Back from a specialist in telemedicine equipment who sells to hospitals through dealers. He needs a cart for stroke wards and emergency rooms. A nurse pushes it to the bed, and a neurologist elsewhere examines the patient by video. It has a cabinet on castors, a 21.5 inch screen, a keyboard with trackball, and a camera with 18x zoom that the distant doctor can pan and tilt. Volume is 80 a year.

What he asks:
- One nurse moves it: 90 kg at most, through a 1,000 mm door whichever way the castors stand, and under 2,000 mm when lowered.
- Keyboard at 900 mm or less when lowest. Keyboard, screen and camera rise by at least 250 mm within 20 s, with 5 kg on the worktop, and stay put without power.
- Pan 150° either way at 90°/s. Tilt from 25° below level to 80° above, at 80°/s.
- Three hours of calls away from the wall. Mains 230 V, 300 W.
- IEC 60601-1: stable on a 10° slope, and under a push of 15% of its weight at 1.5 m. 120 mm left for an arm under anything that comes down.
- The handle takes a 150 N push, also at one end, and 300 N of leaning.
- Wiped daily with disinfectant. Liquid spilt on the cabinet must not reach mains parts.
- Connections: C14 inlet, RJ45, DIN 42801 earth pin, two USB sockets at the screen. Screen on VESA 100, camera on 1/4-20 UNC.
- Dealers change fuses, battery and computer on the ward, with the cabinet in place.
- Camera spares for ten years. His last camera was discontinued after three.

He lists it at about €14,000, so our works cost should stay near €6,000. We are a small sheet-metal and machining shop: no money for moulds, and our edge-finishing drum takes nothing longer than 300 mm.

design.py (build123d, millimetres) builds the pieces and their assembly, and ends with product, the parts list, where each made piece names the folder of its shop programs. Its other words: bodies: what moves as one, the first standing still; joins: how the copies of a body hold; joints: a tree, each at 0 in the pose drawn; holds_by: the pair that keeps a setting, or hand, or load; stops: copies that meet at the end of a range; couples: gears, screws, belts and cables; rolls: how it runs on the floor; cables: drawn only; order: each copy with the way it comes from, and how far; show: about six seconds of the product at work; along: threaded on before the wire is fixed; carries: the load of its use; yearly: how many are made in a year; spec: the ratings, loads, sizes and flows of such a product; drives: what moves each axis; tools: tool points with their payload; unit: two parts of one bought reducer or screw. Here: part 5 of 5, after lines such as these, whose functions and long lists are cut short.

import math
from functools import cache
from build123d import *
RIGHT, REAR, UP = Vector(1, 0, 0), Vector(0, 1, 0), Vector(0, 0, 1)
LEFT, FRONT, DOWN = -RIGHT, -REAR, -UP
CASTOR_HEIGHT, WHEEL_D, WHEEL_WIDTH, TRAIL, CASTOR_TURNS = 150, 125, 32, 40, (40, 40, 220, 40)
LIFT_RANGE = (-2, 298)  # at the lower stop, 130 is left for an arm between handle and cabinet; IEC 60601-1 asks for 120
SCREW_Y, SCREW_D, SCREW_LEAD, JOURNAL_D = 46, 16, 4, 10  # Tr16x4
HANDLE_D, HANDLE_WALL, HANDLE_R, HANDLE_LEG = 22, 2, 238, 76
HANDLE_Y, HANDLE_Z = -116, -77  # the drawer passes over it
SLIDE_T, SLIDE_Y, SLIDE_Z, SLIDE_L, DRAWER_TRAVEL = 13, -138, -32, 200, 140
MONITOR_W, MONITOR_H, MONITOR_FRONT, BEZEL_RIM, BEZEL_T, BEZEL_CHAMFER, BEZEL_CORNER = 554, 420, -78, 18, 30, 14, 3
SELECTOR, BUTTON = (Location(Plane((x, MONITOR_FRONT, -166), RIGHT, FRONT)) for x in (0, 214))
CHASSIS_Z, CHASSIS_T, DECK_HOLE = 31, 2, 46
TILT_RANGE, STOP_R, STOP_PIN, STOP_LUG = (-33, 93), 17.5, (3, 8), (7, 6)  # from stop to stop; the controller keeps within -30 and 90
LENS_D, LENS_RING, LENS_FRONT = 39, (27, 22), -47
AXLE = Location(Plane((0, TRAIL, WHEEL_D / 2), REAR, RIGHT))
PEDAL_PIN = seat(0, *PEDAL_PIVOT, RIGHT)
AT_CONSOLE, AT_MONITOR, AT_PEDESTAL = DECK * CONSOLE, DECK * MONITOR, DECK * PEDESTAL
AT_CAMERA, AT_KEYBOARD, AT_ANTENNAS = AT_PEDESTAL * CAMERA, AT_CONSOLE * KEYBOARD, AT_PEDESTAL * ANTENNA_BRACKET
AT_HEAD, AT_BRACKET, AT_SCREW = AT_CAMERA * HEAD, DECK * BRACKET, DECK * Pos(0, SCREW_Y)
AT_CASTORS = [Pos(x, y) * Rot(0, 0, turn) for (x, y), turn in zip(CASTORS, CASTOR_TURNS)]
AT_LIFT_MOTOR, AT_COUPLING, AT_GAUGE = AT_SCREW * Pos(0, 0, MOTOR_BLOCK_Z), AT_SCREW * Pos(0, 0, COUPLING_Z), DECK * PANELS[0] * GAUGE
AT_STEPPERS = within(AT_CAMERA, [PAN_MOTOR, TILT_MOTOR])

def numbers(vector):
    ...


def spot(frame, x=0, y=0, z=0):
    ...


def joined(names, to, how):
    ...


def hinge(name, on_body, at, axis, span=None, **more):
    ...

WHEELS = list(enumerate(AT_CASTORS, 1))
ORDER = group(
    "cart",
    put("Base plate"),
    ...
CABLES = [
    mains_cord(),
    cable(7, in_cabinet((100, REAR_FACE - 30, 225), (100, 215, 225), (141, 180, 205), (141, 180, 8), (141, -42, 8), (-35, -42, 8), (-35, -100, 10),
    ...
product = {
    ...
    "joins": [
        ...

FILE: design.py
        *joined("Battery cushion", "Battery tray-1", "glue"), *joined("Magnet", "Nut bracket-1", "glue"), *joined("Microphone", "Microphone bar-1", "glue"),
        *joined("Camera window", "Camera shell-1", "glue"), *joined("Glass", "Display-1", "glue"), *joined("Gasket", "Bezel-1", "glue"),
        *joined("Hatch gasket, Rear gasket", "Hood-1", "glue"), *joined("Column seal", "Lid-1", "glue"), *joined("Column lip", "Column seal-1", "glue"), *joined("Lead clip", "Column-1", "glue"),
        *joined("Keyboard socket", "Console floor-1", "glue"),
        *joined("Lift bearing inner", "Lead screw-1", "press"),
        # Retaining compound; the pan bearings' inner rings need none, as the spindle's nut clamps them
        *([f"Lift bearing outer-{k}", f"Bearing block-{k}", "glue"] for k in (1, 2)),
        *joined("Joint bearing outer-1, Joint bearing outer-2", "Pan housing-1", "glue"), *joined("Joint bearing outer-3, Joint bearing outer-4", "Yoke-1", "glue"),
        ["Joint bearing inner-3", "Trunnion-1", "glue"], ["Joint bearing inner-4", "Tilt pulley-1", "glue"],
    ],
    "joints": [
        {"name": "lift", "type": "slide", "on": "base", "moves": "column", "at": spot(AT_BRACKET), "axis": [0, 0, 1], "range": list(LIFT_RANGE)},
        hinge("pan", "column", AT_CAMERA * Pos(0, 0, CHASSIS_Z), UP, (-170, 170)),
        hinge("tilt", "pan", AT_HEAD, LEFT, TILT_RANGE),
        hinge("lead screw", "base", AT_COUPLING, UP),
        hinge("pan rotor", "column", AT_STEPPERS[0], UP),
        hinge("tilt rotor", "pan", AT_STEPPERS[1], LEFT),
        {"name": "drawer", "type": "slide", "on": "column", "moves": "drawer", "at": spot(AT_CONSOLE, 0, SLIDE_Y, SLIDE_Z), "axis": [0, -1, 0],
         "range": [0, DRAWER_TRAVEL], "holds_by": ["Slide inner-1", "Slide outer-1"]},  # the slides' own detents keep it shut
        hinge("lift switch", "column", AT_MONITOR * SELECTOR, REAR, (-45, 45), holds_by=["Lift switch lever-1", "Lift switch-1"]),  # its spring centres it
        *(hinge(f"swivel {k}", "base", castor * Pos(0, 0, CASTOR_HEIGHT - 14), UP) for k, castor in WHEELS),
        *(hinge(f"wheel {k}", f"swivel {k}", castor * AXLE, Plane(castor).x_dir) for k, castor in WHEELS),
        *(hinge(f"brake {k}", f"swivel {k}", castor * PEDAL_PIN, -Plane(castor).x_dir, (0, 28),
                holds_by=[f"Castor pedal-{k}", f"Castor fork-{k}"]) for k, castor in WHEELS),
    ],
    "stops": [{"joint": "lift", "at": end, "between": ["Nut bracket-1", "Mast-1"]} for end in LIFT_RANGE]
    + [{"joint": "tilt", "at": end, "between": ["Stop pin-1", "Yoke-1"]} for end in TILT_RANGE]
    + [{"joint": "drawer", "at": end, "between": ["Slide inner-1", "Slide outer-1"]} for end in (0, DRAWER_TRAVEL)],
    "couples": [
        {"follows": "lead screw", "drive": "lift", "ratio": -360 / SCREW_LEAD, "between": ["Lead screw-1", "Lead nut-1"], "unit": True},
        {"follows": "pan rotor", "drive": "pan", "between": ["Motor pulley-1", "Pan spindle-1"], "belt": "Pan belt-1"},
        {"follows": "tilt rotor", "drive": "tilt", "between": ["Motor pulley-2", "Tilt pulley-1"], "belt": "Tilt belt-1"},
    ],
    # Lift: 1.5 Nm on a lead of 4 at an efficiency of 0.35, which locks itself. The power board limits the current: to 6.5 A upward, which is
    # the peak of 2.2 Nm, and to 2 A downward, which adds at most 220 N to the column's own 240.
    # Steppers: 0.03 Nm at speed and 0.04 at the start, through 7:1 and 5:1; at rest on half the current, the balanced head is held with 0.1 Nm
    "drives": [
        {"joint": "lift", "by": ["Lift motor-1", "Lift motor shaft-1"], "rated": 800, "peak": 1200, "speed": 15},
        {"joint": "pan", "by": ["Stepper-1", "Stepper shaft-1"], "rated": 0.2, "peak": 0.26, "speed": 100},
        {"joint": "tilt", "by": ["Stepper-2", "Stepper shaft-2"], "rated": 0.14, "peak": 0.19, "speed": 90},
    ],
    "tools": [{"on": "Lens block-1", "at": spot(AT_HEAD, y=LENS_FRONT), "payload_kg": 0}, {"on": "Console cover-1", "at": spot(AT_KEYBOARD), "payload_kg": 5}],
    "rolls": {"along": numbers(-Plane(AT_CASTORS[0]).y_dir), "wheels": [[f"wheel {k}", f"Castor tyre-{k}"] for k, _ in WHEELS]},
    "carries": [{"on": ["Console cover-1"], "newtons": 50}],
    "cables": CABLES,
    "order": ORDER,
    "show": [
        {"move": {"roll": 250}, "seconds": 1},
        {"move": {"lift switch": 45}, "seconds": 0.3},
        {"move": {"lift": 220}, "seconds": 1.5},
        {"move": {"lift switch": 0, "pan": -70, "tilt": -25}, "seconds": 1},
        {"move": {"pan": 110, "tilt": 40, "drawer": 130}, "seconds": 1.5},
        {"move": {"pan": 0, "tilt": 0, "drawer": 0, "lift": 0}, "seconds": 1.5},
    ],
    "spec": {"grams": 78000, "volts": 230, "watts": 300, "run_hours": 3, "mates": [["Monitor mount-1", "VESA 100"]],
             "loads": [{"on": "Handle-1", "newtons": newtons, "way": numbers(way), "at": spot(AT_CONSOLE, 0, HANDLE_Y - HANDLE_R, HANDLE_Z)}
                       for newtons, way in ((150, REAR), (300, DOWN))]
             + [{"on": "Monitor pan-1", "newtons": 115, "way": numbers(RIGHT), "at": spot(AT_MONITOR, -MONITOR_W / 2, -30, MONITOR_H / 2 - 10)}]},
}
